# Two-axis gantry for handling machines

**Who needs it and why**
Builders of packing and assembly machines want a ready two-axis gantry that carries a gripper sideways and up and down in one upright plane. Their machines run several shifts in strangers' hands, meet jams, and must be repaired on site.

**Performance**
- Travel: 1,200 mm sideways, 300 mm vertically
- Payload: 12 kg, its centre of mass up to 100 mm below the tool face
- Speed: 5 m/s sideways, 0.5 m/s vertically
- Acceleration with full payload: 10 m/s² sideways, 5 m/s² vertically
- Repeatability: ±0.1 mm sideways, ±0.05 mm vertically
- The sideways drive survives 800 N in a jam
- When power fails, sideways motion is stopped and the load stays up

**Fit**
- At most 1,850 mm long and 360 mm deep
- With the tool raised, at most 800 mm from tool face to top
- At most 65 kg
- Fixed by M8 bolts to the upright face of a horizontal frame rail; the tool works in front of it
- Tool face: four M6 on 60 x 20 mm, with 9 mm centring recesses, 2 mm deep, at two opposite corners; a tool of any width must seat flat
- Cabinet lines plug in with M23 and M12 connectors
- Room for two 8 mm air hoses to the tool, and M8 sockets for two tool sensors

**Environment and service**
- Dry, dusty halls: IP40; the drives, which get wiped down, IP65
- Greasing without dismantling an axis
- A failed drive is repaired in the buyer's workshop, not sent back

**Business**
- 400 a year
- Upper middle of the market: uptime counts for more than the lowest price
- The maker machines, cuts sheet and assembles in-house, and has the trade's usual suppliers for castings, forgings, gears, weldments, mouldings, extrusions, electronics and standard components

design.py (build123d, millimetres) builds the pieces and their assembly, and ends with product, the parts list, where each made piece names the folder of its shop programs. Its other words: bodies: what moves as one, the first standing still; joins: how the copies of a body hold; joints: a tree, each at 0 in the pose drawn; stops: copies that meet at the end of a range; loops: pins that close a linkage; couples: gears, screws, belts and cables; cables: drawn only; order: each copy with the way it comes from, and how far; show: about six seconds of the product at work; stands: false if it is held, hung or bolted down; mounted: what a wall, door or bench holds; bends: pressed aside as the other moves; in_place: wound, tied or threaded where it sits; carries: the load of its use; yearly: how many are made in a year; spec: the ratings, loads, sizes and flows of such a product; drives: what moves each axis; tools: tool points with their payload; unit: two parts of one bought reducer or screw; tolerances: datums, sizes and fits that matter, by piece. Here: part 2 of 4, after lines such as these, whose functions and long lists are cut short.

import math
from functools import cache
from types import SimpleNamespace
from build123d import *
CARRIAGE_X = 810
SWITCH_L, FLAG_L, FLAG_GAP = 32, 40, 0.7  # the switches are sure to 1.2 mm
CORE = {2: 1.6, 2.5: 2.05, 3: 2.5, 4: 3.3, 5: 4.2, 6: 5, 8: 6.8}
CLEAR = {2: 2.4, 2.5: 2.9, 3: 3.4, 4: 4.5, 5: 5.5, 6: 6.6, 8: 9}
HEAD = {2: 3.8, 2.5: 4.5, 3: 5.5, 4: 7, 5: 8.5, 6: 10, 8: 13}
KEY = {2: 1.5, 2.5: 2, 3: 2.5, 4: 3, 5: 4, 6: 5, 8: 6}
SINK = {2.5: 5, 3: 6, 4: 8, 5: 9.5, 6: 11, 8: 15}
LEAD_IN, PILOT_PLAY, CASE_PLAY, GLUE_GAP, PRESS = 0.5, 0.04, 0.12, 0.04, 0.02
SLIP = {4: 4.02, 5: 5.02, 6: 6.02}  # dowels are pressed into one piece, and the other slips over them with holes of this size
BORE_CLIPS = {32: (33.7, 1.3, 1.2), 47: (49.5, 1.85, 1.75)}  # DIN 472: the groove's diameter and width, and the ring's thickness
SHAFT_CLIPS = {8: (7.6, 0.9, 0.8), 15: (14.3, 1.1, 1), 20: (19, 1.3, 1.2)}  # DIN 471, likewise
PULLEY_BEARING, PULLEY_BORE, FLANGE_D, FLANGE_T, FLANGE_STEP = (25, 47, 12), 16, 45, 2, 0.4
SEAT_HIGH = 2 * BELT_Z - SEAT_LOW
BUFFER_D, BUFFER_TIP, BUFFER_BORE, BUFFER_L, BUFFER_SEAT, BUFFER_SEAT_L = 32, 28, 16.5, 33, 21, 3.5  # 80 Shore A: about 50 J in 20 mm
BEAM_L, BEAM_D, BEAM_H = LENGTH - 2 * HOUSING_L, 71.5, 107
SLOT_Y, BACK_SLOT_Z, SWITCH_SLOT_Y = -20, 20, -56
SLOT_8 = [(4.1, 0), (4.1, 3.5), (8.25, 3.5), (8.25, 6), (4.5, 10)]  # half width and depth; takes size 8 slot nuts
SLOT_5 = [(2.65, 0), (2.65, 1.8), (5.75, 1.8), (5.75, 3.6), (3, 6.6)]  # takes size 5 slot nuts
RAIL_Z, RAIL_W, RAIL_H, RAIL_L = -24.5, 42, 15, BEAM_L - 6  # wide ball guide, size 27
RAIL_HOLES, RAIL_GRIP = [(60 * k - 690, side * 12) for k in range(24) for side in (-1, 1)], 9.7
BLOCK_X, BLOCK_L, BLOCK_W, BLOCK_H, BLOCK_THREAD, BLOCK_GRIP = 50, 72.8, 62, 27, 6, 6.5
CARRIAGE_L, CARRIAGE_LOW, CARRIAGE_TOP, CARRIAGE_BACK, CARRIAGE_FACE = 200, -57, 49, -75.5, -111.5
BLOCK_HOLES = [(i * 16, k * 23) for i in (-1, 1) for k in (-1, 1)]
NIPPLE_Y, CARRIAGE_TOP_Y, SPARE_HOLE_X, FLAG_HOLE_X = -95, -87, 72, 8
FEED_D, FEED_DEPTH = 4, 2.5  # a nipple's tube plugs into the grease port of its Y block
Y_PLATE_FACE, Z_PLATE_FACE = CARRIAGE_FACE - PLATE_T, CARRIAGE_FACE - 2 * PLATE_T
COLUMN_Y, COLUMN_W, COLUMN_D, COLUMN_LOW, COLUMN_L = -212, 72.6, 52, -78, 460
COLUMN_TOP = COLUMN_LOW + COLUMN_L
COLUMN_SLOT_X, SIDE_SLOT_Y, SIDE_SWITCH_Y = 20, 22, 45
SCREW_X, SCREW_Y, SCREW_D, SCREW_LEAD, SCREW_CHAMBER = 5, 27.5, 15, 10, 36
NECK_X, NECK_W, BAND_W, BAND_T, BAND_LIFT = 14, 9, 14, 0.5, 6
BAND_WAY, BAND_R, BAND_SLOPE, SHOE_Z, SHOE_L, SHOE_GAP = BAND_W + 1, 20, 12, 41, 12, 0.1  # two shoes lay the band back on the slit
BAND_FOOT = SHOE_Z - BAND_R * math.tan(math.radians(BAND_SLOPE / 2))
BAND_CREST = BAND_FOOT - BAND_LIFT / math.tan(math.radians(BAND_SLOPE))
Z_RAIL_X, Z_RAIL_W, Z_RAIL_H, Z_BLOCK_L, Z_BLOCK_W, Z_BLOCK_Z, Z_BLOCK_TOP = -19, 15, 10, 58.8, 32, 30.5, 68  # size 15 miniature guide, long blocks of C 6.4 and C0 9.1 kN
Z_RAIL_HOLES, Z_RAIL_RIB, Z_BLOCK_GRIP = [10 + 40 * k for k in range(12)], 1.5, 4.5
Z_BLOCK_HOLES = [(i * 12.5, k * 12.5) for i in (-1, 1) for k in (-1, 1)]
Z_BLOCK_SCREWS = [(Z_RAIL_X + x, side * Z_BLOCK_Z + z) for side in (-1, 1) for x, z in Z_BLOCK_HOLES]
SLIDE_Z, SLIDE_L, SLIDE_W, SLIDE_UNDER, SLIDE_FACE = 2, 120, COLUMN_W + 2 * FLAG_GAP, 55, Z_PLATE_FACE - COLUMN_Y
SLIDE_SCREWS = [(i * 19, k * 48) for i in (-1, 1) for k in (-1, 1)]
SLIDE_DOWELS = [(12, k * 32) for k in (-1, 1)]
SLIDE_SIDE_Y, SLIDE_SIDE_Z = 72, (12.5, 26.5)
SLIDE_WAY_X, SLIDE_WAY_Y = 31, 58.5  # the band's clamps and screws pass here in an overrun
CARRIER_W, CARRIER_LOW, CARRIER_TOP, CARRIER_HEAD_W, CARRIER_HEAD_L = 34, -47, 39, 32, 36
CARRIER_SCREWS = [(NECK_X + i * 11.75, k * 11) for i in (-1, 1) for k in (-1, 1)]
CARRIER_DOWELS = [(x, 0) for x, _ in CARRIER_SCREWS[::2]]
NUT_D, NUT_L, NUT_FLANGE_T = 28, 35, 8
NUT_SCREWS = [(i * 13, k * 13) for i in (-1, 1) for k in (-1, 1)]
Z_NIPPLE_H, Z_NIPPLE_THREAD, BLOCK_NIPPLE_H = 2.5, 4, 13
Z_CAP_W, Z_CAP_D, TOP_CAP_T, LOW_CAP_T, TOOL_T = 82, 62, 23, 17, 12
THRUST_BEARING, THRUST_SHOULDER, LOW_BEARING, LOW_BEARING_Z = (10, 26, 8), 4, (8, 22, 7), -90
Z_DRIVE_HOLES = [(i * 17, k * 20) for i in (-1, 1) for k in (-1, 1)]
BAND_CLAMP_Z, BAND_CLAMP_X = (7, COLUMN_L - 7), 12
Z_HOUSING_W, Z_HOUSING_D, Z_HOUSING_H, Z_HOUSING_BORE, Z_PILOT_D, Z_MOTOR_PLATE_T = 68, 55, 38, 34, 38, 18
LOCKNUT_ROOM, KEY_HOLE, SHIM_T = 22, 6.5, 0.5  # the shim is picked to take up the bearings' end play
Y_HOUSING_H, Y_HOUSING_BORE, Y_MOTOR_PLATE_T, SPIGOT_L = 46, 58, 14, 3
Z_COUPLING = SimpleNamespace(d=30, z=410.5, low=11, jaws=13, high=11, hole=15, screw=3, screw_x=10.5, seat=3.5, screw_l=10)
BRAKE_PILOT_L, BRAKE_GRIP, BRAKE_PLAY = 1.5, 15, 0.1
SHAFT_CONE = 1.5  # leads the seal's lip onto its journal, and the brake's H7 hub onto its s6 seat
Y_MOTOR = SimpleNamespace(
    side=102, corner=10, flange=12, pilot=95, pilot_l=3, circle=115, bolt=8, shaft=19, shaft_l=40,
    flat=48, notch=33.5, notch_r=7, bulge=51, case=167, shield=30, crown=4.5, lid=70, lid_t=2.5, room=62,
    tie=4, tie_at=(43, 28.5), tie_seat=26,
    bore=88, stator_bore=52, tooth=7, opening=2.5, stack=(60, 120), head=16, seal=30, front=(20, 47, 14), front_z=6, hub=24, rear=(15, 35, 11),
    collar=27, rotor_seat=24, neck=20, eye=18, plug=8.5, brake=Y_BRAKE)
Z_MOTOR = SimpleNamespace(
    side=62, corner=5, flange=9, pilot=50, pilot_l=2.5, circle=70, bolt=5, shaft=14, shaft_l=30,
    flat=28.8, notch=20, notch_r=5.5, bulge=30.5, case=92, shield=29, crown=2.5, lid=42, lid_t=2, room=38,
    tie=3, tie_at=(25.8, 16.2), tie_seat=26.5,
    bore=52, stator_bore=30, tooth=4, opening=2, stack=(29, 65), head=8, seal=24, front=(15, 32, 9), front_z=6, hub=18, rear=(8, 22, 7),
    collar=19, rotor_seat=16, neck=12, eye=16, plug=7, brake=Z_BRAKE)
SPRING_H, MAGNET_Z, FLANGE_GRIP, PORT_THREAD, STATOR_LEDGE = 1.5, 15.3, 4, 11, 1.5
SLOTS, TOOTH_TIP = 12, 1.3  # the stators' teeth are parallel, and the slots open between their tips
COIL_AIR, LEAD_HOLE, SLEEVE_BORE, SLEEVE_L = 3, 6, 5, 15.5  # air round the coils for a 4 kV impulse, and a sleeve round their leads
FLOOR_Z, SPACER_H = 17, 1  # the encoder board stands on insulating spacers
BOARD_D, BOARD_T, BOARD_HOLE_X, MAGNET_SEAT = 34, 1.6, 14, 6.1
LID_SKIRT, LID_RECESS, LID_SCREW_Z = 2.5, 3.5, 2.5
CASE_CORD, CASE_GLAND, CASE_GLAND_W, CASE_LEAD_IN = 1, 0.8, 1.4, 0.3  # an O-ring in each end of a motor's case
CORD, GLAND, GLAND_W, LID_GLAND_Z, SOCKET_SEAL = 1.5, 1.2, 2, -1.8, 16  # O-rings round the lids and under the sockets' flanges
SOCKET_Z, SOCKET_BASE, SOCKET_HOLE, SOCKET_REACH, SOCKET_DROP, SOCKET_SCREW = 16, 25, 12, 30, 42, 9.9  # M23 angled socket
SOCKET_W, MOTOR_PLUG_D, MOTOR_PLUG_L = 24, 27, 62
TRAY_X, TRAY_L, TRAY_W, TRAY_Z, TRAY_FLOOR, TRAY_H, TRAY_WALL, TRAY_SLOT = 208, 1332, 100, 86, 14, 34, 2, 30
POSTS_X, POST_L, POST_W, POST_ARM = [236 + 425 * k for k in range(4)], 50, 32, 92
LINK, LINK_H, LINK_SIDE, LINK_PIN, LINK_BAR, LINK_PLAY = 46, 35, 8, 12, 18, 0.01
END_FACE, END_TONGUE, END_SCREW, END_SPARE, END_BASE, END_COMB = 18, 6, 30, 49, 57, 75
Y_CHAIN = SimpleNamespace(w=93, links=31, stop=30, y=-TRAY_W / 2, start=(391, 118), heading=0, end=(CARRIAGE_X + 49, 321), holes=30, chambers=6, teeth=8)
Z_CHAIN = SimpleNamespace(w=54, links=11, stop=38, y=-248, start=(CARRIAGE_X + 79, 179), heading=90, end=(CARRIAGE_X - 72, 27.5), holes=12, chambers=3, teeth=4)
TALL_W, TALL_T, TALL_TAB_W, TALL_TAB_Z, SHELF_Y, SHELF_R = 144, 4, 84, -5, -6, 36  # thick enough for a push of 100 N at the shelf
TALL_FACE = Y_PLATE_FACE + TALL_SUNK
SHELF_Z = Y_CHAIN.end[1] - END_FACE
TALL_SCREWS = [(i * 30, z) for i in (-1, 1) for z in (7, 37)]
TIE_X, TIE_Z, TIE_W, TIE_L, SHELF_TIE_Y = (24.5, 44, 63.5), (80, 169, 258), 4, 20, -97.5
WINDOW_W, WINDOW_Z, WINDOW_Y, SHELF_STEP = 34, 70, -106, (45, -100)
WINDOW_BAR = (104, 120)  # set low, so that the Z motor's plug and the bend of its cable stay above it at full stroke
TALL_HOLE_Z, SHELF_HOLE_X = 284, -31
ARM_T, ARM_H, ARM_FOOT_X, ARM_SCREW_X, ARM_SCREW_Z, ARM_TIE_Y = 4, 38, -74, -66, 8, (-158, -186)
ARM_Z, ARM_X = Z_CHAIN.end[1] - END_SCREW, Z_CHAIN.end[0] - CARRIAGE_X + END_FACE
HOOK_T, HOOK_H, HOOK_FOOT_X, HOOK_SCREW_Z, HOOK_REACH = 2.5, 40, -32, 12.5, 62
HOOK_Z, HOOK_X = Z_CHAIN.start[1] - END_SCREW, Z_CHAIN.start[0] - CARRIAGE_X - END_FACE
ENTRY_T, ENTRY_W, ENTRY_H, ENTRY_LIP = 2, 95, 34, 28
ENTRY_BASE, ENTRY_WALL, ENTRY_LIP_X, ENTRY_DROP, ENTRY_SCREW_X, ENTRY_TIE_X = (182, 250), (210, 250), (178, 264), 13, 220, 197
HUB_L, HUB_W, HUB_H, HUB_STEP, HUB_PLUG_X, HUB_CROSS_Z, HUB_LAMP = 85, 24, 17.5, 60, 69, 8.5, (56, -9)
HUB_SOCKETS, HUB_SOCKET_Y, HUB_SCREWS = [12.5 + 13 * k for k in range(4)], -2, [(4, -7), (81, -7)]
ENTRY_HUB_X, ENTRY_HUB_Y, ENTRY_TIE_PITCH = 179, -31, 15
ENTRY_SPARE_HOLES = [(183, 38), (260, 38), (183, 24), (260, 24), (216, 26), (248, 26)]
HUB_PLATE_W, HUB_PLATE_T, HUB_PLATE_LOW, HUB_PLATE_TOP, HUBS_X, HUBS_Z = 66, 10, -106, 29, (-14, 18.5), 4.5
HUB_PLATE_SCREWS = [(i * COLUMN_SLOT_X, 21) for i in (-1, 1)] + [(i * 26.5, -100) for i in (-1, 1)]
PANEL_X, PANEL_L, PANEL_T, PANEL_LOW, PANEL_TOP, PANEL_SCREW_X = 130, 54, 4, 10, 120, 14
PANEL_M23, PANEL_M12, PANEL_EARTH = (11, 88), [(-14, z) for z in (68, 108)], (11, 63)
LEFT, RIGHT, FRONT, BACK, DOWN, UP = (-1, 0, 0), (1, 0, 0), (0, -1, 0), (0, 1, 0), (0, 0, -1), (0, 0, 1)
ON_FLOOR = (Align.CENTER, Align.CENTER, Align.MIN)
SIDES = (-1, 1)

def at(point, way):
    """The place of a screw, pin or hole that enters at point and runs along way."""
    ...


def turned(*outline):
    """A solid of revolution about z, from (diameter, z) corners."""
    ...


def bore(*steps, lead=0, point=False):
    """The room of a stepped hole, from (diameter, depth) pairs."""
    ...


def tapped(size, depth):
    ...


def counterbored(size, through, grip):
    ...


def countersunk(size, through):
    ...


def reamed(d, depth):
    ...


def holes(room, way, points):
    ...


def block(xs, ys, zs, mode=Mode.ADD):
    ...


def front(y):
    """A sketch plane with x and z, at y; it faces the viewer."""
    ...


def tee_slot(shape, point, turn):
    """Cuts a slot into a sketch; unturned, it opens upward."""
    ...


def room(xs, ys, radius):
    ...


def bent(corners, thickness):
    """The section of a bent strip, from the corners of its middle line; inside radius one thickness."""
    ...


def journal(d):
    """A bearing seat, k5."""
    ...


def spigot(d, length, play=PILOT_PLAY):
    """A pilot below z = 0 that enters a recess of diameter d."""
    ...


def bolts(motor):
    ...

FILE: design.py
@cache
def make_z_slide():
    half, end, plate = SLIDE_W / 2, SLIDE_L / 2, SLIDE_FACE - Z_BLOCK_TOP
    with BuildPart() as slide:
        block((-half, half), (SLIDE_UNDER, SLIDE_FACE), (-end, end))
        block([Z_RAIL_X + side * (Z_BLOCK_W + PILOT_PLAY) / 2 for side in SIDES], (SLIDE_UNDER, Z_BLOCK_TOP), (-end, end), Mode.SUBTRACT)  # both walls are shoulders of the blocks
        block((Z_RAIL_X, SLIDE_WAY_X), (SLIDE_UNDER, SLIDE_WAY_Y), (-end, end), Mode.SUBTRACT)
        with BuildSketch(front(Z_BLOCK_TOP)):  # room for the carrier's head, the band and its shoes
            with Locations((NECK_X - 4, 0)):
                RectangleRounded(CARRIER_HEAD_W + 12, CARRIER_HEAD_L + 6, 3.5)
            with Locations((NECK_X, 0)):
                RectangleRounded(BAND_WAY + 0.2, 2 * SHOE_Z + SHOE_L + 7, 3.5)
        extrude(amount=Z_BLOCK_TOP - SLIDE_UNDER, mode=Mode.SUBTRACT)
        holes(counterbored(3, plate, Z_BLOCK_GRIP), FRONT, [(x, SLIDE_FACE, z) for x, z in Z_BLOCK_SCREWS + [(NECK_X, side * SHOE_Z) for side in SIDES]])
        holes(reamed(4, 5), BACK, [(x, Z_BLOCK_TOP, z) for x, z in CARRIER_DOWELS])
        holes(counterbored(4, plate, 4), FRONT, [(x, SLIDE_FACE, z) for x, z in CARRIER_SCREWS])
        holes(bore((5, plate)), FRONT, [(x, SLIDE_FACE, z) for x, z in SLIDE_SCREWS])
        holes(reamed(SLIP[5], 5), FRONT, [(x, SLIDE_FACE, z) for x, z in SLIDE_DOWELS])
        for side in SIDES:
            holes(tapped(3, 5), (-side, 0, 0), [(side * half, SLIDE_SIDE_Y, z) for z in SLIDE_SIDE_Z])
    return slide.part


@cache
def make_nut_carrier():
    half, head = CARRIER_W / 2, CARRIER_HEAD_L / 2
    with BuildPart() as carrier:
        block((SCREW_X - half, SCREW_X + half), (SCREW_Y - half, SCREW_Y + half), (CARRIER_LOW, CARRIER_TOP))
        block((NECK_X - NECK_W / 2, NECK_X + NECK_W / 2), (SCREW_Y, Z_BLOCK_TOP), (-head, head))
        block((NECK_X - CARRIER_HEAD_W / 2, NECK_X + CARRIER_HEAD_W / 2), (COLUMN_D + 1, Z_BLOCK_TOP), (-head, head))
        with BuildSketch(Plane.YZ.offset(NECK_X)) as way:  # the band rides over the neck's rounded ramps
            crest = COLUMN_D + BAND_LIFT
            Polygon((COLUMN_D, -BAND_FOOT), (Z_BLOCK_TOP, -BAND_FOOT), (Z_BLOCK_TOP, BAND_FOOT), (COLUMN_D, BAND_FOOT), (crest, BAND_CREST), (crest, -BAND_CREST))
            fillet(way.vertices().group_by(Axis.X)[1], BAND_R)
        extrude(amount=BAND_WAY / 2, both=True, mode=Mode.SUBTRACT)
        holes(bore((NUT_D + PILOT_PLAY, NUT_L + 1), (BUFFER_BORE, CARRIER_TOP - CARRIER_LOW), lead=LEAD_IN), DOWN, [(SCREW_X, SCREW_Y, CARRIER_TOP)])
        holes(tapped(4, 9.5), DOWN, [(SCREW_X + x, SCREW_Y + y, CARRIER_TOP) for x, y in NUT_SCREWS])
        holes(tapped(4, 9.5), FRONT, [(x, Z_BLOCK_TOP, z) for x, z in CARRIER_SCREWS])
        holes(reamed(SLIP[4], 6.5), FRONT, [(x, Z_BLOCK_TOP, z) for x, z in CARRIER_DOWELS])
    return carrier.part


@cache
def make_band_shoe():
    high = Z_BLOCK_TOP - COLUMN_D - BAND_T - SHOE_GAP
    with BuildPart() as shoe:
        with BuildSketch(Plane.YZ) as section:
            with Locations((-high / 2, 0)):
                Rectangle(high, SHOE_L)
            with Locations((BAND_R - high, 0)):
                Circle(BAND_R, mode=Mode.INTERSECT)
            fillet(section.vertices().filter_by(lambda v: v.X < -1 and abs(v.Y) > 1), 1)
        extrude(amount=BAND_WAY / 2, both=True)
        holes(tapped(3, 9), FRONT, [(0, 0, 0)])
    return shoe.part


@cache
def make_band_clamp():
    with BuildPart() as clamp:
        with BuildSketch():
            RectangleRounded(2 * BAND_CLAMP_X + 9, 9, 1.5)
            with GridLocations(2 * BAND_CLAMP_X, 1, 2, 1):
                Circle(CLEAR[3] / 2, mode=Mode.SUBTRACT)
        extrude(amount=2)
    return clamp.part


@cache
def make_z_coupling_housing():
    reach = TOP_CAP_T - THRUST_SHOULDER - 2 * THRUST_BEARING[2] - SHIM_T
    with BuildPart() as housing:
        with BuildSketch() as outline:
            Rectangle(Z_HOUSING_W, Z_HOUSING_D)
            chamfer(outline.vertices(), 2.5)
        extrude(amount=Z_HOUSING_H)
        add(spigot(THRUST_BEARING[1], reach))  # holds the outer rings down
        holes(bore((Z_PILOT_D, SPIGOT_L + 0.5), (Z_HOUSING_BORE, Z_HOUSING_H - 2), (LOCKNUT_ROOM, Z_HOUSING_H + reach), lead=LEAD_IN), DOWN, [(0, 0, Z_HOUSING_H)])
        holes(bore((CLEAR[4], Z_HOUSING_H)), DOWN, [(x, y, Z_HOUSING_H) for x, y in Z_DRIVE_HOLES])
        holes(bore((KEY_HOLE, 20), point=True), FRONT, [(Z_COUPLING.screw_x, Z_HOUSING_D / 2, Z_COUPLING.z + Z_COUPLING.low / 2 - COLUMN_TOP - TOP_CAP_T)])  # for the hub's key
    return housing.part


@cache
def make_z_motor_plate():
    t = Z_MOTOR_PLATE_T
    with BuildPart() as plate:
        with BuildSketch():
            RectangleRounded(Z_MOTOR.side, Z_MOTOR.side, Z_MOTOR.corner)
        extrude(amount=t)
        add(spigot(Z_PILOT_D, SPIGOT_L))
        holes(bore((Z_MOTOR.pilot, Z_MOTOR.pilot_l + 0.5), (Z_HOUSING_BORE, t + SPIGOT_L), lead=LEAD_IN), DOWN, [(0, 0, t)])
        holes(bore((Z_MOTOR.bolt, t)), DOWN, [(x, y, t) for x, y in bolts(Z_MOTOR)])
        holes(counterbored(4, t, 10), DOWN, [(x, y, t) for x, y in Z_DRIVE_HOLES])
    return plate.part


def hub_screws(place):
    return [place * Pos(x, y, 13) for x, y in HUB_SCREWS]


Z_HUBS = [Location(Plane((x, -HUB_PLATE_T, HUBS_Z), x_dir=DOWN, z_dir=FRONT)) for x in HUBS_X]


@cache
def make_distributor_plate():
    with BuildPart() as plate:
        block((-HUB_PLATE_W / 2, HUB_PLATE_W / 2), (-HUB_PLATE_T, 0), (HUB_PLATE_LOW, HUB_PLATE_TOP))
        holes(counterbored(5, HUB_PLATE_T, 4.5), BACK, [(x, -HUB_PLATE_T, z) for x, z in HUB_PLATE_SCREWS])
        holes(bore((3, HUB_PLATE_T)), BACK, [(screw.position.X, -HUB_PLATE_T, screw.position.Z) for hub in Z_HUBS for screw in hub_screws(hub)])
        holes(bore((3, HUB_PLATE_T)), BACK, [(side * 9, -HUB_PLATE_T, HUB_PLATE_TOP - 4) for side in SIDES])
    return plate.part


# Servo motors

def ties(motor):
    return [(i * motor.tie_at[0], k * motor.tie_at[1]) for i in SIDES for k in SIDES]


def shield_z(motor):
    return motor.flange + motor.case


def socket_y(motor):
    return motor.bulge - 1


def lead_y(motor):
    return motor.bore / 2 - 4.2


def brake_z(motor):
    return shield_z(motor) - SPIGOT_L - motor.brake.length


def brake_screws(brake):
    return [(round(brake.circle / 2 * math.cos(math.radians(a)), 2), round(brake.circle / 2 * math.sin(math.radians(a)), 2)) for a in (30, 150, 270)]


def case_seals_z(motor):
    return motor.flange + CASE_GLAND / 2, shield_z(motor) - CASE_GLAND / 2


def lid_screw_z(motor):
    return motor.shield + motor.crown - motor.plug + LID_SCREW_Z


def motor_outline(m):
    with BuildSketch() as outline:
        with BuildLine():
            corners = []
            for k in range(4):
                turn = lambda x, y: Vector(x, y).rotate(Axis.Z, 90 * k)
                ThreePointArc(turn(m.flat, -m.notch), turn(m.bulge, 0), turn(m.flat, m.notch))
                FilletPolyline(turn(m.flat, m.notch), turn(m.notch, m.notch), turn(m.notch, m.flat), radius=m.notch_r)
                corners += [turn(m.flat, m.notch), turn(m.notch, m.flat)]
        make_face()
        fillet([v for v in outline.vertices() if any((Vector(v) - corner).length < 0.01 for corner in corners)], 1)
    return outline.sketch


def motor_flange(m):
    _, seat, width = m.front
    (groove, groove_w, _), lip = BORE_CLIPS[seat], m.hub - m.front_z - width
    with BuildPart() as flange:
        with BuildSketch():
            RectangleRounded(m.side, m.side, m.corner)
        extrude(amount=m.flange)
        add(spigot(m.pilot, m.pilot_l))
        with Locations(Location((0, 0, m.flange), (180, 0, 0))):
            add(spigot(m.bore, SPIGOT_L, CASE_PLAY))
            add(spigot(seat + 9, m.hub - m.flange, 0))
        holes(bore((seat, lip - groove_w), (groove, lip), (seat, lip + width), (seat - 6, lip + width + 2), (m.front[0] + 2, m.hub), lead=LEAD_IN),
              DOWN, [(0, 0, m.hub)])  # the locating bearing lies between a shoulder and a circlip
        holes(bore((m.seal, 5), lead=LEAD_IN), UP, [(0, 0, -m.pilot_l)])
        holes(bore((CLEAR[m.bolt], m.flange)), DOWN, [(x, y, m.flange) for x, y in bolts(m)])
        holes(counterbored(m.tie, m.flange, FLANGE_GRIP), UP, [(x, y, 0) for x, y in ties(m)])
    return flange.part


def motor_case(m):
    with BuildPart() as case:
        extrude(motor_outline(m), amount=m.case)
        for z, way in ((0, UP), (m.case, DOWN)):
            holes(bore((m.bore + 2 * CASE_GLAND_W, CASE_GLAND)), way, [(0, 0, z)])
        floor = m.case - CASE_GLAND
        holes(bore((m.bore, floor + m.flange - m.stack[0]), (m.bore - STATOR_LEDGE, floor), lead=CASE_LEAD_IN), DOWN, [(0, 0, floor)])
        holes(bore((m.bore, SPIGOT_L + 1 - CASE_GLAND), lead=CASE_LEAD_IN), UP, [(0, 0, CASE_GLAND)])
        holes(bore((m.tie, PORT_THREAD), (CORE[m.tie], m.case - PORT_THREAD), (m.tie, m.case)), UP, [(x, y, 0) for x, y in ties(m)])
    return case.part


def motor_shield(m):
    top, (_, seat, width) = m.shield + m.crown, m.rear
    corner = 2 * math.hypot(m.flat, m.notch)
    with BuildPart() as shield:
        extrude(motor_outline(m), amount=top)
        add(turned((m.lid + 2, top), (corner + 1, m.shield), (corner + 1, top)), mode=Mode.SUBTRACT)
        add(spigot(m.bore, SPIGOT_L, CASE_PLAY))
        add(spigot(m.brake.pilot, SPIGOT_L + BRAKE_PILOT_L))
        with BuildSketch(Plane.XY.offset(m.tie_seat)):
            reach = 20 - HEAD[m.tie] / 2 - 1
            with Locations(*[(x + math.copysign(reach, x), y + math.copysign(reach, y)) for x, y in ties(m)]):
                RectangleRounded(40, 40, 3.5)
        extrude(amount=top, mode=Mode.SUBTRACT)
        block((-SOCKET_BASE / 2 - 6, SOCKET_BASE / 2 + 6), (socket_y(m), m.side), (0, top), Mode.SUBTRACT)
        holes(bore((m.room, top - FLOOR_Z), lead=LEAD_IN), DOWN, [(0, 0, top)])
        holes(bore((seat, BRAKE_PILOT_L + width + SPRING_H), (m.eye, top), lead=LEAD_IN), UP, [(0, 0, -SPIGOT_L - BRAKE_PILOT_L)])
        holes(bore((CLEAR[m.tie], m.tie_seat)), UP, [(x, y, 0) for x, y in ties(m)])
        holes(bore((SOCKET_HOLE, socket_y(m) - m.room / 2 + 1.5), point=True), FRONT, [(0, socket_y(m), SOCKET_Z + 1)])
        holes(bore((LEAD_HOLE, SPIGOT_L + SOCKET_Z)), UP, [(0, lead_y(m), -SPIGOT_L)])
        holes(tapped(2.5, 6.5), FRONT, [(i * SOCKET_SCREW, socket_y(m), SOCKET_Z + k * SOCKET_SCREW) for i in SIDES for k in SIDES])
        holes(tapped(2, 4.5), DOWN, [(side * BOARD_HOLE_X, 0, FLOOR_Z) for side in SIDES])
        wall = m.bulge - m.room / 2
        holes(bore((CLEAR[3], wall - 8), (3, wall + 0.2)), LEFT, [(m.bulge, 0, lid_screw_z(m))])  # a set screw holds the lid, and its threadlocker seals the hole
        holes(counterbored(m.brake.screw, FLOOR_Z + SPIGOT_L, BRAKE_GRIP), DOWN, [(x, y, FLOOR_Z) for x, y in brake_screws(m.brake)])
    return shield.part


def motor_lid(m):
    with BuildPart() as lid:
        d, inside = m.room - CASE_PLAY, m.room - 2 * LID_SKIRT
        add(turned((0, m.lid_t), (m.lid - 1.6, m.lid_t), (m.lid, m.lid_t - 0.8), (m.lid, 0), (d, 0), (d, LEAD_IN - m.plug), (d - 1, -m.plug),
                   (inside, -m.plug), (inside, LID_RECESS - m.plug), (0, LID_RECESS - m.plug)))
        root, low, high = m.room - 2 * GLAND, LID_GLAND_Z - GLAND_W / 2, LID_GLAND_Z + GLAND_W / 2
        add(turned((root, low), (m.room, low), (m.room, high), (root, high)), mode=Mode.SUBTRACT)
    return lid.part


def shaft_steps(m):
    """Diameters of a motor shaft, each with the length of the cone before it and the height at which it ends."""
    rear = shield_z(m) - SPIGOT_L
    return [(m.shaft, LEAD_IN, -m.pilot_l), (journal(m.front[0]), SHAFT_CONE, m.front_z + m.front[2]), (m.collar, 0, m.stack[0]), (m.rotor_seat - GLUE_GAP, 0, brake_z(m)),
            (m.neck + m.brake.press, 0, brake_z(m) + m.brake.hub_l), (m.neck - 1, SHAFT_CONE, rear), (journal(m.rear[0]), 0, shield_z(m) + MAGNET_Z - 1)]


def motor_shaft(m):
    outline, low = [(0, -m.shaft_l), (m.shaft - 1, -m.shaft_l)], -m.shaft_l
    for d, cone, z in shaft_steps(m):
        outline += [(d, low + cone), (d, z)]
        low = z
    with BuildPart() as shaft:
        add(turned(*outline[:-1], (d, z - 0.3), (d - 0.6, z), (0, z)))
        groove, groove_w, _ = SHAFT_CLIPS[m.front[0]]
        add(turned((groove, m.front_z - groove_w), (m.collar, m.front_z - groove_w), (m.collar, m.front_z), (groove, m.front_z)), mode=Mode.SUBTRACT)
        holes(bore((MAGNET_SEAT, 1.5)), DOWN, [(0, 0, z)])  # takes the encoder's magnet
    return shaft.part


def make_y_motor_flange():
    return motor_flange(Y_MOTOR)


def make_z_motor_flange():
    return motor_flange(Z_MOTOR)


def make_y_motor_case():
    return motor_case(Y_MOTOR)


def make_z_motor_case():
    return motor_case(Z_MOTOR)


def make_y_motor_shield():
    return motor_shield(Y_MOTOR)


def make_z_motor_shield():
    return motor_shield(Z_MOTOR)


def make_y_motor_lid():
    return motor_lid(Y_MOTOR)


def make_z_motor_lid():
    return motor_lid(Z_MOTOR)


def make_y_motor_shaft():
    return motor_shaft(Y_MOTOR)


def make_z_motor_shaft():
    return motor_shaft(Z_MOTOR)


@cache
def make_encoder_board():
    with BuildPart() as board:
        with BuildSketch():
            Circle(BOARD_D / 2)
            with GridLocations(2 * BOARD_HOLE_X, 1, 2, 1):
                Circle(1.1, mode=Mode.SUBTRACT)
        extrude(amount=BOARD_T)
    return board.part


# Tray and sheet brackets

@cache
def make_tray():
    half = TRAY_W / 2
    with BuildPart() as tray:
        with BuildSketch(Plane.YZ):
            with Locations((0, TRAY_H / 2)):
                RectangleRounded(TRAY_W, TRAY_H, 0.5)
            room((TRAY_WALL - half, half - TRAY_WALL), (TRAY_FLOOR, 2 * TRAY_H), 0.4)
            room((-19, 19), (2.5, TRAY_FLOOR - 2.5), 1.5)
            for side in SIDES:
                tee_slot(SLOT_8, (side * TRAY_SLOT, TRAY_FLOOR), 0)
                room((side * 41, side * (half - 2.5)), (2.5, TRAY_FLOOR - 2.5), 1.5)
                with Locations((side * half, 5)):
                    Circle(0.6, mode=Mode.SUBTRACT)
        extrude(amount=TRAY_L)
        holes(counterbored(5, TRAY_FLOOR, 4), DOWN, [(x - TRAY_X, TRAY_SLOT, TRAY_FLOOR) for x in POSTS_X])
    return tray.part


@cache
def make_tray_post():
    high = TRAY_Z - BEAM_H / 2
    with BuildPart() as post:
        with BuildSketch(Plane.YZ) as section:
            Polygon((0, 0), (0, high), (-POST_ARM, high), (-POST_ARM, high - 4), (-POST_W - 10, high - 7), (-POST_W, high - 15), (-POST_W, 0),
                    (SLOT_Y - 4, 0), (SLOT_Y - 4, -2), (SLOT_Y + 4, -2), (SLOT_Y + 4, 0))
            fillet(section.vertices().filter_by(lambda v: v.Y > 1 or v.Y < -1), 0.5)
            room((SLOT_Y + 6, -4), (5, high - 5), 2.5)  # solid round its screw
        extrude(amount=POST_L / 2, both=True)
        holes(bore((CLEAR[5], high + 2)), DOWN, [(0, SLOT_Y, high)])
    return post.part


@cache
def make_entry_plate():
    t, half, floor = ENTRY_T, ENTRY_W / 2, ENTRY_W / 2 - 2 * ENTRY_T - 1
    with BuildPart() as plate:
        wall = [(half - ENTRY_LIP, ENTRY_H - t / 2), (half - t / 2, ENTRY_H - t / 2), (half - t / 2, t / 2)]
        extrude(Plane.YZ.offset(ENTRY_WALL[0]) * bent(wall + [(-y, z) for y, z in wall[::-1]], t), amount=ENTRY_WALL[1] - ENTRY_WALL[0], dir=RIGHT)
        nose = [(ENTRY_BASE[0] + t / 2, t - ENTRY_DROP), (ENTRY_BASE[0] + t / 2, t / 2), (ENTRY_WALL[0], t / 2)]
        extrude(Plane.XZ * bent(nose, t), amount=floor, both=True)
        for side in SIDES:
            block(ENTRY_LIP_X, (side * (half - ENTRY_LIP), side * floor), (ENTRY_H - t, ENTRY_H))
        with BuildSketch():
            with Locations((ENTRY_TIE_X, 0)), GridLocations(1, ENTRY_TIE_PITCH, 1, 6):
                SlotOverall(12, 3)
        extrude(amount=t, mode=Mode.SUBTRACT)
        holes(bore((CLEAR[5], t)), DOWN, [(ENTRY_SCREW_X, side * TRAY_SLOT, t) for side in SIDES])
        holes(bore((CLEAR[3], t)), DOWN, [(ENTRY_HUB_X + x, ENTRY_HUB_Y + y, ENTRY_H) for x, y in HUB_SCREWS])
        holes(bore((4, t)), DOWN, [(x, y, ENTRY_H) for x, y in ENTRY_SPARE_HOLES])
    return plate.part


def chain_screws(chain):
    return [chain.y + side * chain.holes for side in SIDES]


@cache
def make_tall_bracket():
    t, half, face = TALL_T, TALL_W / 2, TALL_FACE
    with BuildPart() as bracket:
        extrude(Plane.YZ * bent([(face + t / 2, TALL_TAB_Z), (face + t / 2, SHELF_Z - t / 2), (SHELF_Y, SHELF_Z - t / 2)], t), amount=half, both=True)
        fillet(bracket.edges().filter_by(Axis.Z).group_by(Axis.Y)[-1].sort_by(Axis.X)[0], SHELF_R)
        with BuildSketch(front(face)):
            with Locations(*[(side * (TALL_TAB_W / 2 + 30), CARRIAGE_TOP + 0.5 - 40) for side in SIDES]):
                Rectangle(60, 80)
            with Locations(*[(x, z) for x in [-x for x in TIE_X] + list(TIE_X[1:]) for z in TIE_Z]):
                SlotOverall(TIE_L, TIE_W, rotation=90)
            with Locations(*[(side * TIE_X[-1], TALL_HOLE_Z) for side in SIDES]):
                Circle(2.5)
            with Locations((SCREW_X, (WINDOW_Z + WINDOW_BAR[0]) / 2)):
                RectangleRounded(WINDOW_W, WINDOW_BAR[0] - WINDOW_Z, 5)
            with Locations((SCREW_X, SHELF_Z)):  # the upper window runs on through the bend, to pass the Z motor's socket at full stroke
                RectangleRounded(WINDOW_W, 2 * (SHELF_Z - WINDOW_BAR[1]), 5)
        extrude(amount=face - WINDOW_Y, mode=Mode.SUBTRACT)
        fillet(bracket.edges().filter_by(Axis.Y).group_by(Axis.Z)[0], 6)
        with BuildSketch(Plane.XY.offset(SHELF_Z)):
            with Locations(*[(-x, SHELF_TIE_Y) for x in TIE_X]):
                SlotOverall(TIE_L, TIE_W, rotation=90)
            with Locations((SHELF_STEP[0] + 50, SHELF_STEP[1] + 60)):  # the chain bends down here at the end of the stroke
                RectangleRounded(100, 120, 6)
            with Locations(*[(x, y) for x in (SHELF_HOLE_X, Y_CHAIN.end[0] - CARRIAGE_X - END_SCREW) for y in chain_screws(Y_CHAIN)]):
                Circle(CLEAR[5] / 2)
        extrude(amount=-t, mode=Mode.SUBTRACT)
        holes(countersunk(4, t), BACK, [(x, face, z) for x, z in TALL_SCREWS])
    return bracket.part

@cache
def make_chain_arm():
    t, tip = ARM_T, Z_CHAIN.y - Z_CHAIN.w / 2 - Z_PLATE_FACE
    with BuildPart() as arm:
        extrude(bent([(ARM_FOOT_X, -t / 2), (ARM_X + t / 2, -t / 2), (ARM_X + t / 2, tip)], t), amount=ARM_H / 2, both=True)
        chamfer(arm.edges().filter_by(Axis.X).group_by(Axis.Y)[0], 6)
        holes(bore((CLEAR[5], t)), FRONT, [(ARM_SCREW_X, 0, side * ARM_SCREW_Z) for side in SIDES])
        holes(bore((CLEAR[5], t)), RIGHT, [(ARM_X, y - Z_PLATE_FACE, 0) for y in chain_screws(Z_CHAIN)])
        holes(bore((4, t)), RIGHT, [(ARM_X, y - Z_PLATE_FACE, -4) for y in ARM_TIE_Y])
    return arm.part


@cache
def make_chain_hook():
    t = HOOK_T
    with BuildPart() as hook:
        extrude(bent([(HOOK_FOOT_X, -t / 2), (HOOK_X - t / 2, -t / 2), (HOOK_X - t / 2, -HOOK_REACH)], t), amount=HOOK_H / 2, both=True)
        chamfer(hook.edges().filter_by(Axis.X).group_by(Axis.Y)[0], 6)
        holes(bore((CLEAR[5], t)), FRONT, [(i * COLUMN_SLOT_X, 0, k * HOOK_SCREW_Z) for i in SIDES for k in SIDES])
        holes(bore((CLEAR[5], t)), LEFT, [(HOOK_X, y - COLUMN_Y, 0) for y in chain_screws(Z_CHAIN)])
    return hook.part


@cache
def make_connector_plate():
    with BuildPart() as plate:  # the lines that run on through the chains plug in here
        with BuildSketch(front(PANEL_T)):
            with Locations((0, (PANEL_LOW + PANEL_TOP) / 2)):
                RectangleRounded(PANEL_L, PANEL_TOP - PANEL_LOW, 5)
        extrude(amount=PANEL_T)
        for d, places in ((CLEAR[5], [(side * PANEL_SCREW_X, BACK_SLOT_Z) for side in SIDES]), (20.4, [PANEL_M23]), (16.4, PANEL_M12), (5, [PANEL_EARTH])):
            holes(bore((d, PANEL_T)), BACK, [(x, 0, z) for x, z in places])
    return plate.part


@cache
def make_y_flag():
    high, step = BEAM_H / 2 + FLAG_GAP - CARRIAGE_TOP + 0.5, CARRIAGE_BACK - CARRIAGE_TOP_Y - 1
    with BuildPart() as flag:
        extrude(Plane.YZ * bent([(-7, 0.5), (step, 0.5), (step, high), (SWITCH_SLOT_Y + 5 - CARRIAGE_TOP_Y, high)], 1), amount=FLAG_L / 2, both=True)
        holes(bore((CLEAR[4], 1)), UP, [(side * FLAG_HOLE_X, 0, 0) for side in SIDES])
    return flag.part


@cache
def make_z_flag():
    with BuildPart() as flag:
        with BuildSketch(Plane.YZ) as outline:
            low, mid, high = SIDE_SWITCH_Y - 5, SLIDE_UNDER + 8, SLIDE_FACE - 0.5
            Polygon((low, -FLAG_L / 2), (high, -FLAG_L / 2), (high, SLIDE_SIDE_Z[1] + 6), (mid, SLIDE_SIDE_Z[1] + 6), (mid, FLAG_L / 2), (low, FLAG_L / 2))
            fillet(outline.vertices(), 1.5)
            with Locations(*[(SLIDE_SIDE_Y, z) for z in SLIDE_SIDE_Z]):
                Circle(CLEAR[3] / 2, mode=Mode.SUBTRACT)
        extrude(amount=1)
    return flag.part


# Bought parts

def solid(*outline):
    with BuildPart() as part:
        add(turned(*outline))
    return part.part


def ring(inside, outside, high):
    return solid((inside, 0), (outside, 0), (outside, high), (inside, high))


@cache
def o_ring(inside, cord):
    with BuildPart() as part:
        Torus((inside + cord) / 2, cord / 2)
    return part.part


def screw(size, length, head, top, key, socket):
    with BuildPart() as part:
        add(turned((0, -length), (size * 0.8, -length), (size, size * 0.1 - length), *head, (0, top)))
        with BuildSketch(Plane.XY.offset(top)):
            RegularPolygon(key / 2, 6, major_radius=False)
        extrude(amount=-socket, mode=Mode.SUBTRACT)
    return part.part


@cache
def cap_screw(size, length):
    head = HEAD[size]
    return screw(size, length, [(size, 0), (head, 0), (head, 0.9 * size), (head - 0.2 * size, size)], size, KEY[size], 0.55 * size)


@cache
def button_screw(size, length):
    head, top = 1.9 * size, 0.55 * size
    return screw(size, length, [(size, 0), (head, 0), (head, 0.15 * top), (0.8 * head, 0.65 * top), (0.45 * head, top)], top, KEY[size - 1], 0.6 * top)


@cache
def flat_screw(size, length):
    return screw(size, length, [(size, -0.62 * size), (2.24 * size, 0)], 0, KEY[size - 1], 0.4 * size)


@cache
def set_screw(size, length):
    return screw(size, length, [(size, 0)], 0, size / 2, 0.4 * length)


@cache
def nut(size, flats, high):
    with BuildPart() as part:
        with BuildSketch():
            RegularPolygon(flats / 2, 6, major_radius=False)
            Circle(size / 2, mode=Mode.SUBTRACT)
        extrude(amount=high)
    return part.part


@cache
def nylon_nut(size, flats, high, top):
    with BuildPart() as part:
        add(nut(size, flats, high))
        add(turned((size, high), (0.94 * flats, high), (0.8 * flats, top), (size, top)))
    return part.part


def shaft_nut():
    with BuildPart() as part:
        add(ring(10, 18, 7.6))
        with PolarLocations(9, 4):
            Box(3, 3, 7.6, align=ON_FLOOR, mode=Mode.SUBTRACT)
    return part.part


@cache
def hex_bolt(size, length, flats, high):
    with BuildPart() as part:
        with BuildSketch():
            RegularPolygon(flats / 2, 6, major_radius=False)
        extrude(amount=high)
        add(turned((0, 0), (size, 0), (size, 0.6 - length), (size - 1.2, -length), (0, -length)))
    return part.part


@cache
def dowel(d, length):
    return solid((0, 0), (d - 1, 0), (d, 0.5), (d, length - 0.5), (d - 1, length), (0, length))


def race(size, land_play=0, ball_play=0):
    """The faces between a bearing's rings: the row of balls runs in the inner ring's track."""
    inside, outside, high = size
    land, track = inside + 0.32 * (outside - inside) + land_play, inside + 0.2 * (outside - inside) + ball_play
    return [(land, 0), (land, 0.3 * high + 0.1 * land_play), (track, 0.42 * high), (track, 0.58 * high), (land, 0.7 * high - 0.1 * land_play), (land, high)]


@cache
def inner_ring(size):
    return solid((size[0], 0), *race(size), (size[0], size[2]))


@cache
def outer_ring(size):
    return solid((size[1], 0), *race(size, 0.6, 0.08), (size[1], size[2]))


@cache
def open_ring(inside, outside, high, gap):
    with BuildPart() as part:
        add(ring(inside, outside, high))
        block((0, outside), (-gap / 2, gap / 2), (0, high), Mode.SUBTRACT)
    return part.part


def bore_clip(d):
    groove, _, thick = BORE_CLIPS[d]
    return open_ring(0.89 * d, groove, thick, d / 4)


def shaft_clip(d):
    groove, _, thick = SHAFT_CLIPS[d]
    return open_ring(groove, groove + 2 + d / 7, thick, 1.5)


@cache
def slot_nut(slot, size, length):
    """It lies along x under the lips of a slot that opens upward at z = 0."""
    _, (mouth, lip), (wide, _), (_, knee), (narrow, floor) = SLOT_8 if slot == 8 else SLOT_5
    half = [(mouth - 0.1, -lip), (wide - 0.25, -lip), (wide - 0.25, 0.1 - knee), (narrow + 0.1, 0.5 - floor)]
    if slot == 5:
        half.insert(0, (mouth - 0.1, -0.1))
    with BuildPart() as part:
        with BuildSketch(Plane.YZ):
            Polygon(*half[::-1], *[(-y, z) for y, z in half])
        extrude(amount=length / 2, both=True)
        holes(bore((size, floor)), DOWN, [(0, 0, 0)])
    return part.part


def rail_section(width, high, play=0):
    """A rail with a ball track on each flank; it stands on z = 0."""
    with BuildSketch(Plane.YZ) as section:
        with Locations((0, high / 2)):
            RectangleRounded(width + 2 * play, high + 2 * play, 0.8)
        with Locations(*[(side * (width / 2 + high / 10), 0.6 * high) for side in SIDES]):
            Circle(high / 4 - play, mode=Mode.SUBTRACT)
    return section.sketch


def guide_rail(width, high, length, hole, places):
    with BuildPart() as rail:
        extrude(rail_section(width, high), amount=length / 2, both=True)
        holes(hole, DOWN, [(x, y, high) for x, y in places])
    return rail.part


def guide_block(rail, length, width, under, top, size, depth, places):
    with BuildPart() as part:
        block((-length / 2, length / 2), (-width / 2, width / 2), (under, top))
        for side in SIDES:  # end caps with the ball returns and wipers
            block((side * length / 2, side * 0.4 * length), (-width / 2, width / 2), (top - 0.4, top), Mode.SUBTRACT)
        extrude(rail_section(*rail, 0.05), amount=length, both=True, mode=Mode.SUBTRACT)
        holes(bore((size, depth)), DOWN, [(x, y, top) for x, y in places])
    return part.part


def y_block():
    with BuildPart() as part:
        add(guide_block((RAIL_W, RAIL_H), BLOCK_L, BLOCK_W, 4, BLOCK_H, 6, BLOCK_THREAD, BLOCK_HOLES))
        holes(bore((FEED_D, FEED_DEPTH + 1)), LEFT, [(BLOCK_L / 2, 0, -NIPPLE_Y - BEAM_D)])
    return part.part


def z_block():
    with BuildPart() as part:
        add(guide_block((Z_RAIL_W, Z_RAIL_H), Z_BLOCK_L, Z_BLOCK_W, 4, Z_BLOCK_TOP - COLUMN_D, 3, 4, Z_BLOCK_HOLES))
        holes(bore((3, Z_NIPPLE_THREAD + 1)), LEFT, [(Z_BLOCK_L / 2, 0, BLOCK_NIPPLE_H)])
    return part.part


def y_rail():
    with BuildPart() as rail:
        add(guide_rail(RAIL_W, RAIL_H, RAIL_L, bore((7.5, RAIL_H - RAIL_GRIP), (CLEAR[4], RAIL_H)), RAIL_HOLES))
        block((-RAIL_L / 2, RAIL_L / 2), (1 - RAIL_W / 2, RAIL_W / 2 - 1), (RAIL_H - 0.3, RAIL_H), Mode.SUBTRACT)
    return rail.part


def rail_cover():
    with BuildPart() as cover:
        Box(BEAM_L, RAIL_W - 2, 0.3, align=ON_FLOOR)
    return cover.part


def grease_nipple():
    reach = CARRIAGE_L / 2 - BLOCK_X - BLOCK_L / 2 + FEED_DEPTH
    return solid((1.5, -reach), (FEED_D, -reach), (FEED_D, -7), (6, -7), (6, 0), (8, 0), (8, 2.5), (5, 2.5), (1.5, 0.5))


def z_nipple():
    return solid((1, -Z_NIPPLE_THREAD), (3, -Z_NIPPLE_THREAD), (3, 0), (5, 0), (5, Z_NIPPLE_H), (3.6, Z_NIPPLE_H), (1, 1))


def ball_screw():
    seat, low, (groove, groove_w, _) = COLUMN_TOP + THRUST_SHOULDER, LOW_BEARING_Z, SHAFT_CLIPS[LOW_BEARING[0]]
    top = Z_COUPLING.z + Z_COUPLING.low
    return solid((0, low - 2.5), (7, low - 2.5), (8, low - 2), (8, low - groove_w), (groove, low - groove_w), (groove, low), (8, low), (8, low + 7), (12, low + 7), (12, low + 9),
                 (SCREW_D, low + 9), (SCREW_D, seat), (10, seat), (10, Z_COUPLING.z), (8, Z_COUPLING.z), (8, top - 0.5), (7, top), (0, top))


def ball_nut():
    with BuildPart() as part:
        with BuildSketch():
            RectangleRounded(CARRIER_W, CARRIER_W, 2)
        extrude(amount=NUT_FLANGE_T)
        add(turned((0, 0), (NUT_D, 0), (NUT_D, -NUT_L), (0, -NUT_L)))
        holes(bore((SCREW_D + 0.1, NUT_L + NUT_FLANGE_T)), UP, [(0, 0, -NUT_L)])
        holes(bore((CLEAR[4], NUT_FLANGE_T)), UP, [(x, y, 0) for x, y in NUT_SCREWS])
        holes(bore((5.4, Z_NIPPLE_H), (3, Z_NIPPLE_H + Z_NIPPLE_THREAD + 1), (1.5, CARRIER_W / 2)), LEFT, [(CARRIER_W / 2, SIDE_SLOT_Y - SCREW_Y, NUT_FLANGE_T / 2)])
    return part.part


def cover_band():
    run = [(0, COLUMN_LOW - SLIDE_Z), (0, -BAND_FOOT), (BAND_LIFT, -BAND_CREST), (BAND_LIFT, BAND_CREST), (0, BAND_FOOT), (0, COLUMN_TOP - SLIDE_Z)]
    with BuildPart() as band:
        with BuildSketch(Plane.YZ):
            with BuildLine():
                FilletPolyline(*[(y + BAND_T / 2, z + SLIDE_Z) for y, z in run], radius=BAND_R + BAND_T / 2)
            trace(line_width=BAND_T)
        extrude(amount=BAND_W / 2, both=True)
    return band.part


def jaws(c, first, count, low, high):
    with BuildPart() as part:
        with PolarLocations(0, count, start_angle=first):
            Cylinder(c.d / 2, high - low, arc_size=30, align=(Align.NONE, Align.NONE, Align.NONE))
        Cylinder(c.hole / 2 + 2, 3 * c.jaws, mode=Mode.SUBTRACT)
    return Pos(0, 0, low) * part.part


def clamp_hub(c, length, shaft):
    """A slit hub below z = 0, with three jaws above."""
    with BuildPart() as hub:
        add(turned((shaft, 0), (c.d, 0), (c.d, -length), (shaft + 1, -length), (shaft, 0.5 - length)))
        add(jaws(c, 45, 3, 0, c.jaws - 1))
        block((0, c.d), (-0.75, 0.75), (-length, 0), Mode.SUBTRACT)
        holes(bore((SINK[c.screw], c.d - c.seat), (CLEAR[c.screw], c.d), (c.screw, 2 * c.d)), FRONT, [(c.screw_x, c.d, -length / 2)])
    return hub.part


def mandrel_hub(c):
    """A hub whose cone screw spreads a mandrel in the hollow pulley."""
    neck = SEAT_HIGH + 1 - c.z - c.low
    with BuildPart() as hub:
        d = PULLEY_BORE + 0.04  # as spread
        add(turned((6.5, 0), (c.d, 0), (c.d, -c.low), (24, -c.low), (24, neck), (d, neck), (d, neck - 24.5), (d - 1, neck - 25), (6.5, neck - 25)))
        add(jaws(c, 45, 3, 0, c.jaws - 1))
        with Locations((0, 0, neck - 25)), PolarLocations(0, 2, angular_range=180):
            Box(1, 2 * d, 44, mode=Mode.SUBTRACT)
    return hub.part


def spider(c):
    with BuildPart() as part:
        add(ring(c.hole, c.hole + 4, c.jaws - 2))
        add(jaws(c, 15, 6, 0, c.jaws - 2))
    return part.part


def coil_d(m):
    return m.bore - STATOR_LEDGE - 2 * COIL_AIR


def stator_slots(m):
    """Twelve slots, each with its coil sides."""
    with BuildSketch() as slots:
        Circle(coil_d(m) / 2 - 0.5)
        Circle(m.stator_bore / 2 + TOOTH_TIP, mode=Mode.SUBTRACT)
        with PolarLocations(m.bore / 4, SLOTS, start_angle=180 / SLOTS):
            Rectangle(m.bore / 2, m.tooth, mode=Mode.SUBTRACT)
    return slots.sketch


def stator(m):
    """A bonded stack of varnished laminations, 0.35 thick"""
    with BuildPart() as core:
        with BuildSketch():
            Circle((m.bore - GLUE_GAP) / 2)
            Circle(m.stator_bore / 2, mode=Mode.SUBTRACT)
            add(stator_slots(m), mode=Mode.SUBTRACT)
            with PolarLocations(m.stator_bore / 2, SLOTS):
                Rectangle(3 * TOOTH_TIP, m.opening, mode=Mode.SUBTRACT)
        extrude(amount=m.stack[1] - m.stack[0])
    return core.part


def winding(m):
    stack, inside, outside = m.stack[1] - m.stack[0], m.stator_bore + 1.5, coil_d(m)
    with BuildPart() as coils:
        extrude(stator_slots(m), amount=stack)
        for z, way in ((0, -1), (stack, 1)):
            add(turned((inside, z), (outside, z), (outside, z + way * (m.head - 2)), (outside - 4, z + way * m.head), (inside + 4, z + way * m.head), (inside, z + way * (m.head - 2))))
    return coils.part


def rotor(m):
    with BuildPart() as part:
        with BuildSketch():
            Circle(m.stator_bore / 2 - 0.6)
            Circle(m.rotor_seat / 2, mode=Mode.SUBTRACT)
            with PolarLocations(m.stator_bore / 2, 10):  # gaps between ten magnets
                Rectangle(6, 1.5, mode=Mode.SUBTRACT)
        extrude(amount=m.stack[1] - m.stack[0])
    return part.part


def brake_body(m):
    """Magnet, springs, armature and counter plate, with the disc's room between the last two and a flat for the motor's leads."""
    b = m.brake
    bore_d, low, high, recess = b.hub + 1, b.disc_z - BRAKE_PLAY, b.disc_z + b.disc_t + BRAKE_PLAY, b.length - BRAKE_PILOT_L - 0.5
    with BuildPart() as body:
        add(turned((bore_d, 0), (b.d, 0), (b.d, b.length), (b.pilot, b.length), (b.pilot, recess), (bore_d, recess), (bore_d, high), (b.disc + 1, high), (b.disc + 1, low), (bore_d, low)))
        block((-b.d, b.d), (lead_y(m) - SLEEVE_BORE / 2, b.d), (0, b.length), Mode.SUBTRACT)
        holes(bore((b.screw, b.screw_l - BRAKE_GRIP + 2)), DOWN, [(x, y, b.length) for x, y in brake_screws(b)])
    return body.part


def hub_square(b, play=0):
    with BuildSketch() as square:
        Rectangle(b.square + play, b.square + play)
        Circle((b.hub + play) / 2, mode=Mode.INTERSECT)
    return square.sketch


def brake_disc(b):
    with BuildPart() as disc:
        add(ring(0, b.disc, b.disc_t))
        extrude(hub_square(b, BRAKE_PLAY), amount=b.disc_t, mode=Mode.SUBTRACT)
    return disc.part


def brake_hub(m):
    with BuildPart() as hub:
        extrude(hub_square(m.brake), amount=m.brake.hub_l)
        chamfer(hub.edges().group_by(Axis.Z)[-1], LEAD_IN)
        holes(bore((m.neck, m.brake.hub_l), lead=LEAD_IN), UP, [(0, 0, 0)])
    return hub.part


def shaft_seal(m):
    d = journal(m.front[0])
    return solid((m.seal + 0.1, 0.5), (m.seal - 0.9, 0), (d + 2, 0), (d, 3), (d, 4), (d + 3, 1.5), (m.seal - 3, 1.5), (m.seal - 3, 5), (m.seal + 0.1, 5))


@cache
def socket_flange():
    with BuildPart() as flange:
        with BuildSketch(front(3)):
            RectangleRounded(SOCKET_BASE, SOCKET_BASE, 2.5)
        extrude(amount=3)
        with Locations(at((0, 0, 0), FRONT)):
            add(turned((0, 0), (21, 0), (21, 9), (17, 9), (17, 14.5), (16, 15), (0, 15)))
            add(turned((SOCKET_SEAL, 0), (SOCKET_SEAL + 2 * GLAND_W, 0), (SOCKET_SEAL + 2 * GLAND_W, GLAND), (SOCKET_SEAL, GLAND)), mode=Mode.SUBTRACT)
        holes(bore((10, 15)), BACK, [(0, 0, 0)])
        holes(bore((CLEAR[2.5], 3)), BACK, [(i * SOCKET_SCREW, 0, k * SOCKET_SCREW) for i in SIDES for k in SIDES])
    return flange.part


@cache
def motor_socket():
    """The elbow that goes on the flange's neck; its mouth points down."""
    with BuildPart() as socket:
        with Locations(at((0, 0, 0), FRONT)):
            add(turned((0, 9), (23, 9), (23, 13), (25, 15), (27, SOCKET_REACH + 8), (25.6, SOCKET_REACH + 8), (25.6, SOCKET_REACH + 8.6), (26.6, SOCKET_REACH + 8.6),
                       (24, SOCKET_REACH + 12), (14, SOCKET_REACH + 15), (0, SOCKET_REACH + 15)))
        with Locations((0, SOCKET_REACH, 0)):
            add(turned((0, 6), (20, 6), (27, 0), (28, -12), (26, -21), (21, -29), (23, -29), (23, -SOCKET_DROP), (0, -SOCKET_DROP)))
        with Locations((0, SOCKET_REACH, 7 - SOCKET_DROP)), PolarLocations(11.5, 3, start_angle=-30):  # for a quick-lock plug
            Box(2, 12, 6, mode=Mode.SUBTRACT)
        block((-SOCKET_W / 2, SOCKET_W / 2), (0, 2 * SOCKET_REACH), (-SOCKET_DROP, SOCKET_DROP), Mode.INTERSECT)
        holes(bore((17 - PRESS, 15.2), (10, SOCKET_REACH)), BACK, [(0, 0, 0)])
        holes(bore((17, 12), (11, SOCKET_DROP + 4)), UP, [(0, SOCKET_REACH, -SOCKET_DROP)])
    return socket.part


@cache
def socket_insert():
    return solid((11, 12), (17, 12), (17, 0), (18, 0), (18, -4), (11, -4))


def motor_plug():
    """The Z cable's quick-lock plug, measured from the socket's mouth"""
    d, end = MOTOR_PLUG_D, -MOTOR_PLUG_L
    with BuildPart() as plug:
        add(turned((23.1, 8), (d - 1, 8), (d, 7.5), (d, -16), (d - 3, -18), (d - 3, -42), (d - 6, -43), (d - 6, -46), (d - 3, -46), (d - 3, end + 5), (15, end),
                   (10, end), (10, -4.2), (18.2, -4.2), (18.2, 0), (23.1, 0)))
        with BuildSketch(Plane.XZ):  # its sprung catches click into the socket's three notches, and the sleeve frees them
            Polygon((10.9, 4), (12, 4), (12, 7.5), (11.5, 7.5), (10.9, 5), align=None)
        catch = extrude(amount=2, both=True, mode=Mode.PRIVATE)
        with PolarLocations(0, 3, start_angle=-30):
            add(catch)
    return plug.part


@cache
def distributor():
    with BuildPart() as hub:
        with BuildSketch():
            with Locations((HUB_L / 2, 0)):
                RectangleRounded(HUB_L, HUB_W, 1.5)
        extrude(amount=HUB_H)
        block((HUB_STEP, HUB_L), (-HUB_W, HUB_W), (13, HUB_H), Mode.SUBTRACT)
        with Locations((HUB_PLUG_X, HUB_SOCKET_Y, 13)):
            add(ring(9, 12, 14))
        holes(bore((8, 8)), DOWN, [(x, HUB_SOCKET_Y, HUB_H) for x in HUB_SOCKETS])
        holes(bore((6.2, HUB_H - 13), (CLEAR[3], HUB_H)), DOWN, [(x, y, HUB_H) for x, y in HUB_SCREWS])
        holes(bore((CLEAR[3], HUB_W)), BACK, [(x, -HUB_W / 2, HUB_CROSS_Z) for x, _ in HUB_SCREWS])  # for mounting it on its side
        with BuildSketch(Plane.XY.offset(HUB_H)):  # label fields, and the window of the supply's lamp
            with Locations(*[(x, 7.5) for x in HUB_SOCKETS]):
                Rectangle(9, 5)
            with Locations(HUB_LAMP):
                SlotOverall(5, 2.5)
        extrude(amount=-0.5, mode=Mode.SUBTRACT)
    return hub.part


@cache
def socket_cap():
    return solid((0, -5), (8, -5), (8, 0), (11, 0), (11, 3.5), (10, 4), (0, 4))


@cache
def panel_plug(thread):
    return solid((thread - 8, -18), (thread - 4, -18), (thread - 4, -10), (thread, -10), (thread, 0), (thread + 6, 0), (thread + 6, 4), (thread, 4), (thread, 16), (thread - 8, 16))


@cache
def switch():
    """It lies along x in a switch slot that opens upward at z = 0."""
    with BuildPart() as part:
        block((-SWITCH_L / 2, SWITCH_L / 2), (-2.5, 2.5), (-1.5, 0))
        block((-SWITCH_L / 2, SWITCH_L / 2), (-3.1, 3.1), (-4.8, -1.5))
        holes(bore((3, 5)), DOWN, [(0, 0, 0)])
    return part.part


@cache
def tie_mount():
    with BuildPart() as mount:
        block((-11, 11), (-7.5, 7.5), (0, 3))
        for side in SIDES:
            block((side * 6, side * 11), (-7.5, 7.5), (3, 7))
        block((-11, 11), (-4, 4), (3, 5), Mode.SUBTRACT)
        holes(bore((CLEAR[4], 3)), UP, [(0, 0, 0)])
    return mount.part


# Energy chains. A link has its pins at the origin and its sockets one pitch along x; the chain bends toward +z.

def cheek(chain, outline, pin=None, socket=None):
    """Both side plates: the inner half of each carries the pin and the stop lug, its outer half the socket and the lug's track."""
    out, step, r = chain.w / 2, LINK_SIDE / 2, LINK_H / 2
    layers = [(out, step - 0.1, socket, pin), (out - step - 0.1, step - 0.1, pin, socket), (out - step + 0.1, 0.2, None, pin if socket is None else socket)]
    with BuildPart() as side:
        for y, thick, own, other in layers:
            with BuildSketch(front(y)):
                Polygon(*outline)
                if own is not None:
                    with Locations((own, 0)):
                        Circle(r)
                for pivot in {pin, socket} - {own, None}:
                    with Locations((pivot, 0)):
                        Circle(r + 0.5, mode=Mode.SUBTRACT)
                    with Locations((pivot, 0)):
                        Rectangle(18, 2 * LINK_H, mode=Mode.SUBTRACT)
            extrude(amount=thick)
        if pin is not None:
            with Locations(at((pin, out - step - 0.1, 0), FRONT)):
                Cylinder(LINK_PIN / 2, step - 0.4, align=ON_FLOOR)
            with Locations(at((pin + 12, out - step - 0.1, 0), FRONT)):
                Cylinder(2, 2.4, align=ON_FLOOR)
        if socket is not None:
            holes(bore((LINK_PIN + 0.3, step)), FRONT, [(socket, out, 0)])
            with BuildSketch(front(out - step + 2.5)):
                with BuildLine(mode=Mode.PRIVATE):
                    track = CenterArc((socket, 0), 12, -LINK_PLAY, chain.stop + LINK_PLAY)
                SlotArc(track, 4.3)
            extrude(amount=2.4, mode=Mode.SUBTRACT)
        mirror(about=Plane.XZ)
    return side.part


def chain_link(chain, divided=False):
    r, inside = LINK_H / 2, chain.w / 2 - LINK_SIDE
    with BuildPart() as link:
        add(cheek(chain, [(0, -r), (LINK, -r), (LINK, r), (0, r)], 0, LINK))
        for side in SIDES:
            block(((LINK - LINK_BAR) / 2, (LINK + LINK_BAR) / 2), (-inside, inside), (side * r, side * (r - 4.5)))
        with Locations(*[(LINK / 2 + 3, i * chain.w / 2, k * (r - 4)) for i in SIDES for k in SIDES]):  # where a screwdriver opens the crossbars
            Box(10, 2, 2.5, mode=Mode.SUBTRACT)
        if divided:
            with Locations((LINK / 2, 0, 0)), GridLocations(1, 2 * inside / chain.chambers, 1, chain.chambers - 1):
                Box(8, 1.5, LINK_H)
    return link.part


def chain_end(chain, way, base):
    """An end bracket with its tie comb: way -1 has sockets and 1 has pins; base is the side that is screwed down."""
    r, inside = LINK_H / 2, chain.w / 2 - LINK_SIDE
    outline = [(0, base * r), (way * 40, base * r), (way * 40, -base * 3), (way * 22, -base * 8), (way * 9, -base * 15), (0, -base * r)]
    with BuildPart() as end:
        add(cheek(chain, outline[::way * -base], *((0, None) if way > 0 else (None, 0))))
        block((way * 19, way * 40), (-chain.w / 2, chain.w / 2), (base * END_FACE, base * (END_FACE - 8)))
        block((way * 40, way * END_BASE), (-inside - 1, inside + 1), (base * END_FACE, base * (END_FACE - 8)))
        with BuildSketch(Plane.XY.offset(base * END_FACE)):
            with BuildLine():
                tongue = ThreePointArc((way * 19, 2 - inside), (way * END_TONGUE, 0), (way * 19, inside - 2))
                Line(tongue @ 1, tongue @ 0)
            make_face()
        extrude(amount=8, dir=(0, 0, -base))
        with Locations((0, 0, base * (END_FACE - 5.5))), GridLocations(1, (2 * inside - 5) / (chain.teeth - 1), 1, chain.teeth):
            with Locations((way * (END_BASE + END_COMB) / 2, 0, 0)):
                Box(END_COMB - END_BASE, 5, 5)
            with Locations((way * (END_COMB - 2), 0, 0)):
                Box(4, 7, 5)
        holes(countersunk(5, 8), (0, 0, base), [(way * x, side * chain.holes, base * (END_FACE - 8)) for x in (END_SCREW, END_SPARE) for side in SIDES])
    return end.part


def chain_bends(chain, shift=0):
    """The angle at each pivot, when the two ends have moved by shift along the first run."""
    dx, dz = chain.end[0] - chain.start[0], chain.end[1] - chain.start[1]
    along, across = (dx, dz) if chain.heading == 0 else (dz, -dx)
    flat, bend = chain.links / 2, chain.stop - 3
    for _ in range(40):
        headings = [min(max((k - flat) * bend, 0), 180) for k in range(chain.links)]
        flat += (along + shift - sum(LINK * math.cos(math.radians(a)) for a in headings)) / (2 * LINK)
        bend *= sum(LINK * math.sin(math.radians(a)) for a in headings) / across
    return [b - a for a, b in zip([0] + headings, headings)]


def chain_places(chain):
    """The place of each link, and last that of the end bracket."""
    (x, z), heading, places = chain.start, chain.heading, []
    for bend in chain_bends(chain):
        heading += bend
        places.append(Pos(x, chain.y, z) * Rot(0, -heading, 0))
        x, z = x + LINK * math.cos(math.radians(heading)), z + LINK * math.sin(math.radians(heading))
    return places + [Pos(chain.end[0], chain.y, chain.end[1]) * Rot(0, -chain.heading - 180, 0)]


def chain_start(chain):
    return Pos(chain.start[0], chain.y, chain.start[1]) * Rot(0, -chain.heading, 0)


def end_screws(chain, place, way, base):
    return [place * at((way * END_SCREW, side * chain.holes, base * (END_FACE - 7.9)), (0, 0, base)) for side in SIDES]


# Where the modules stand

CARRIAGE = Pos(CARRIAGE_X, 0, 0)
COLUMN = Pos(CARRIAGE_X, COLUMN_Y, 0)
SLIDE = COLUMN * Pos(0, 0, SLIDE_Z)
SCREW = COLUMN * Pos(SCREW_X, SCREW_Y, 0)
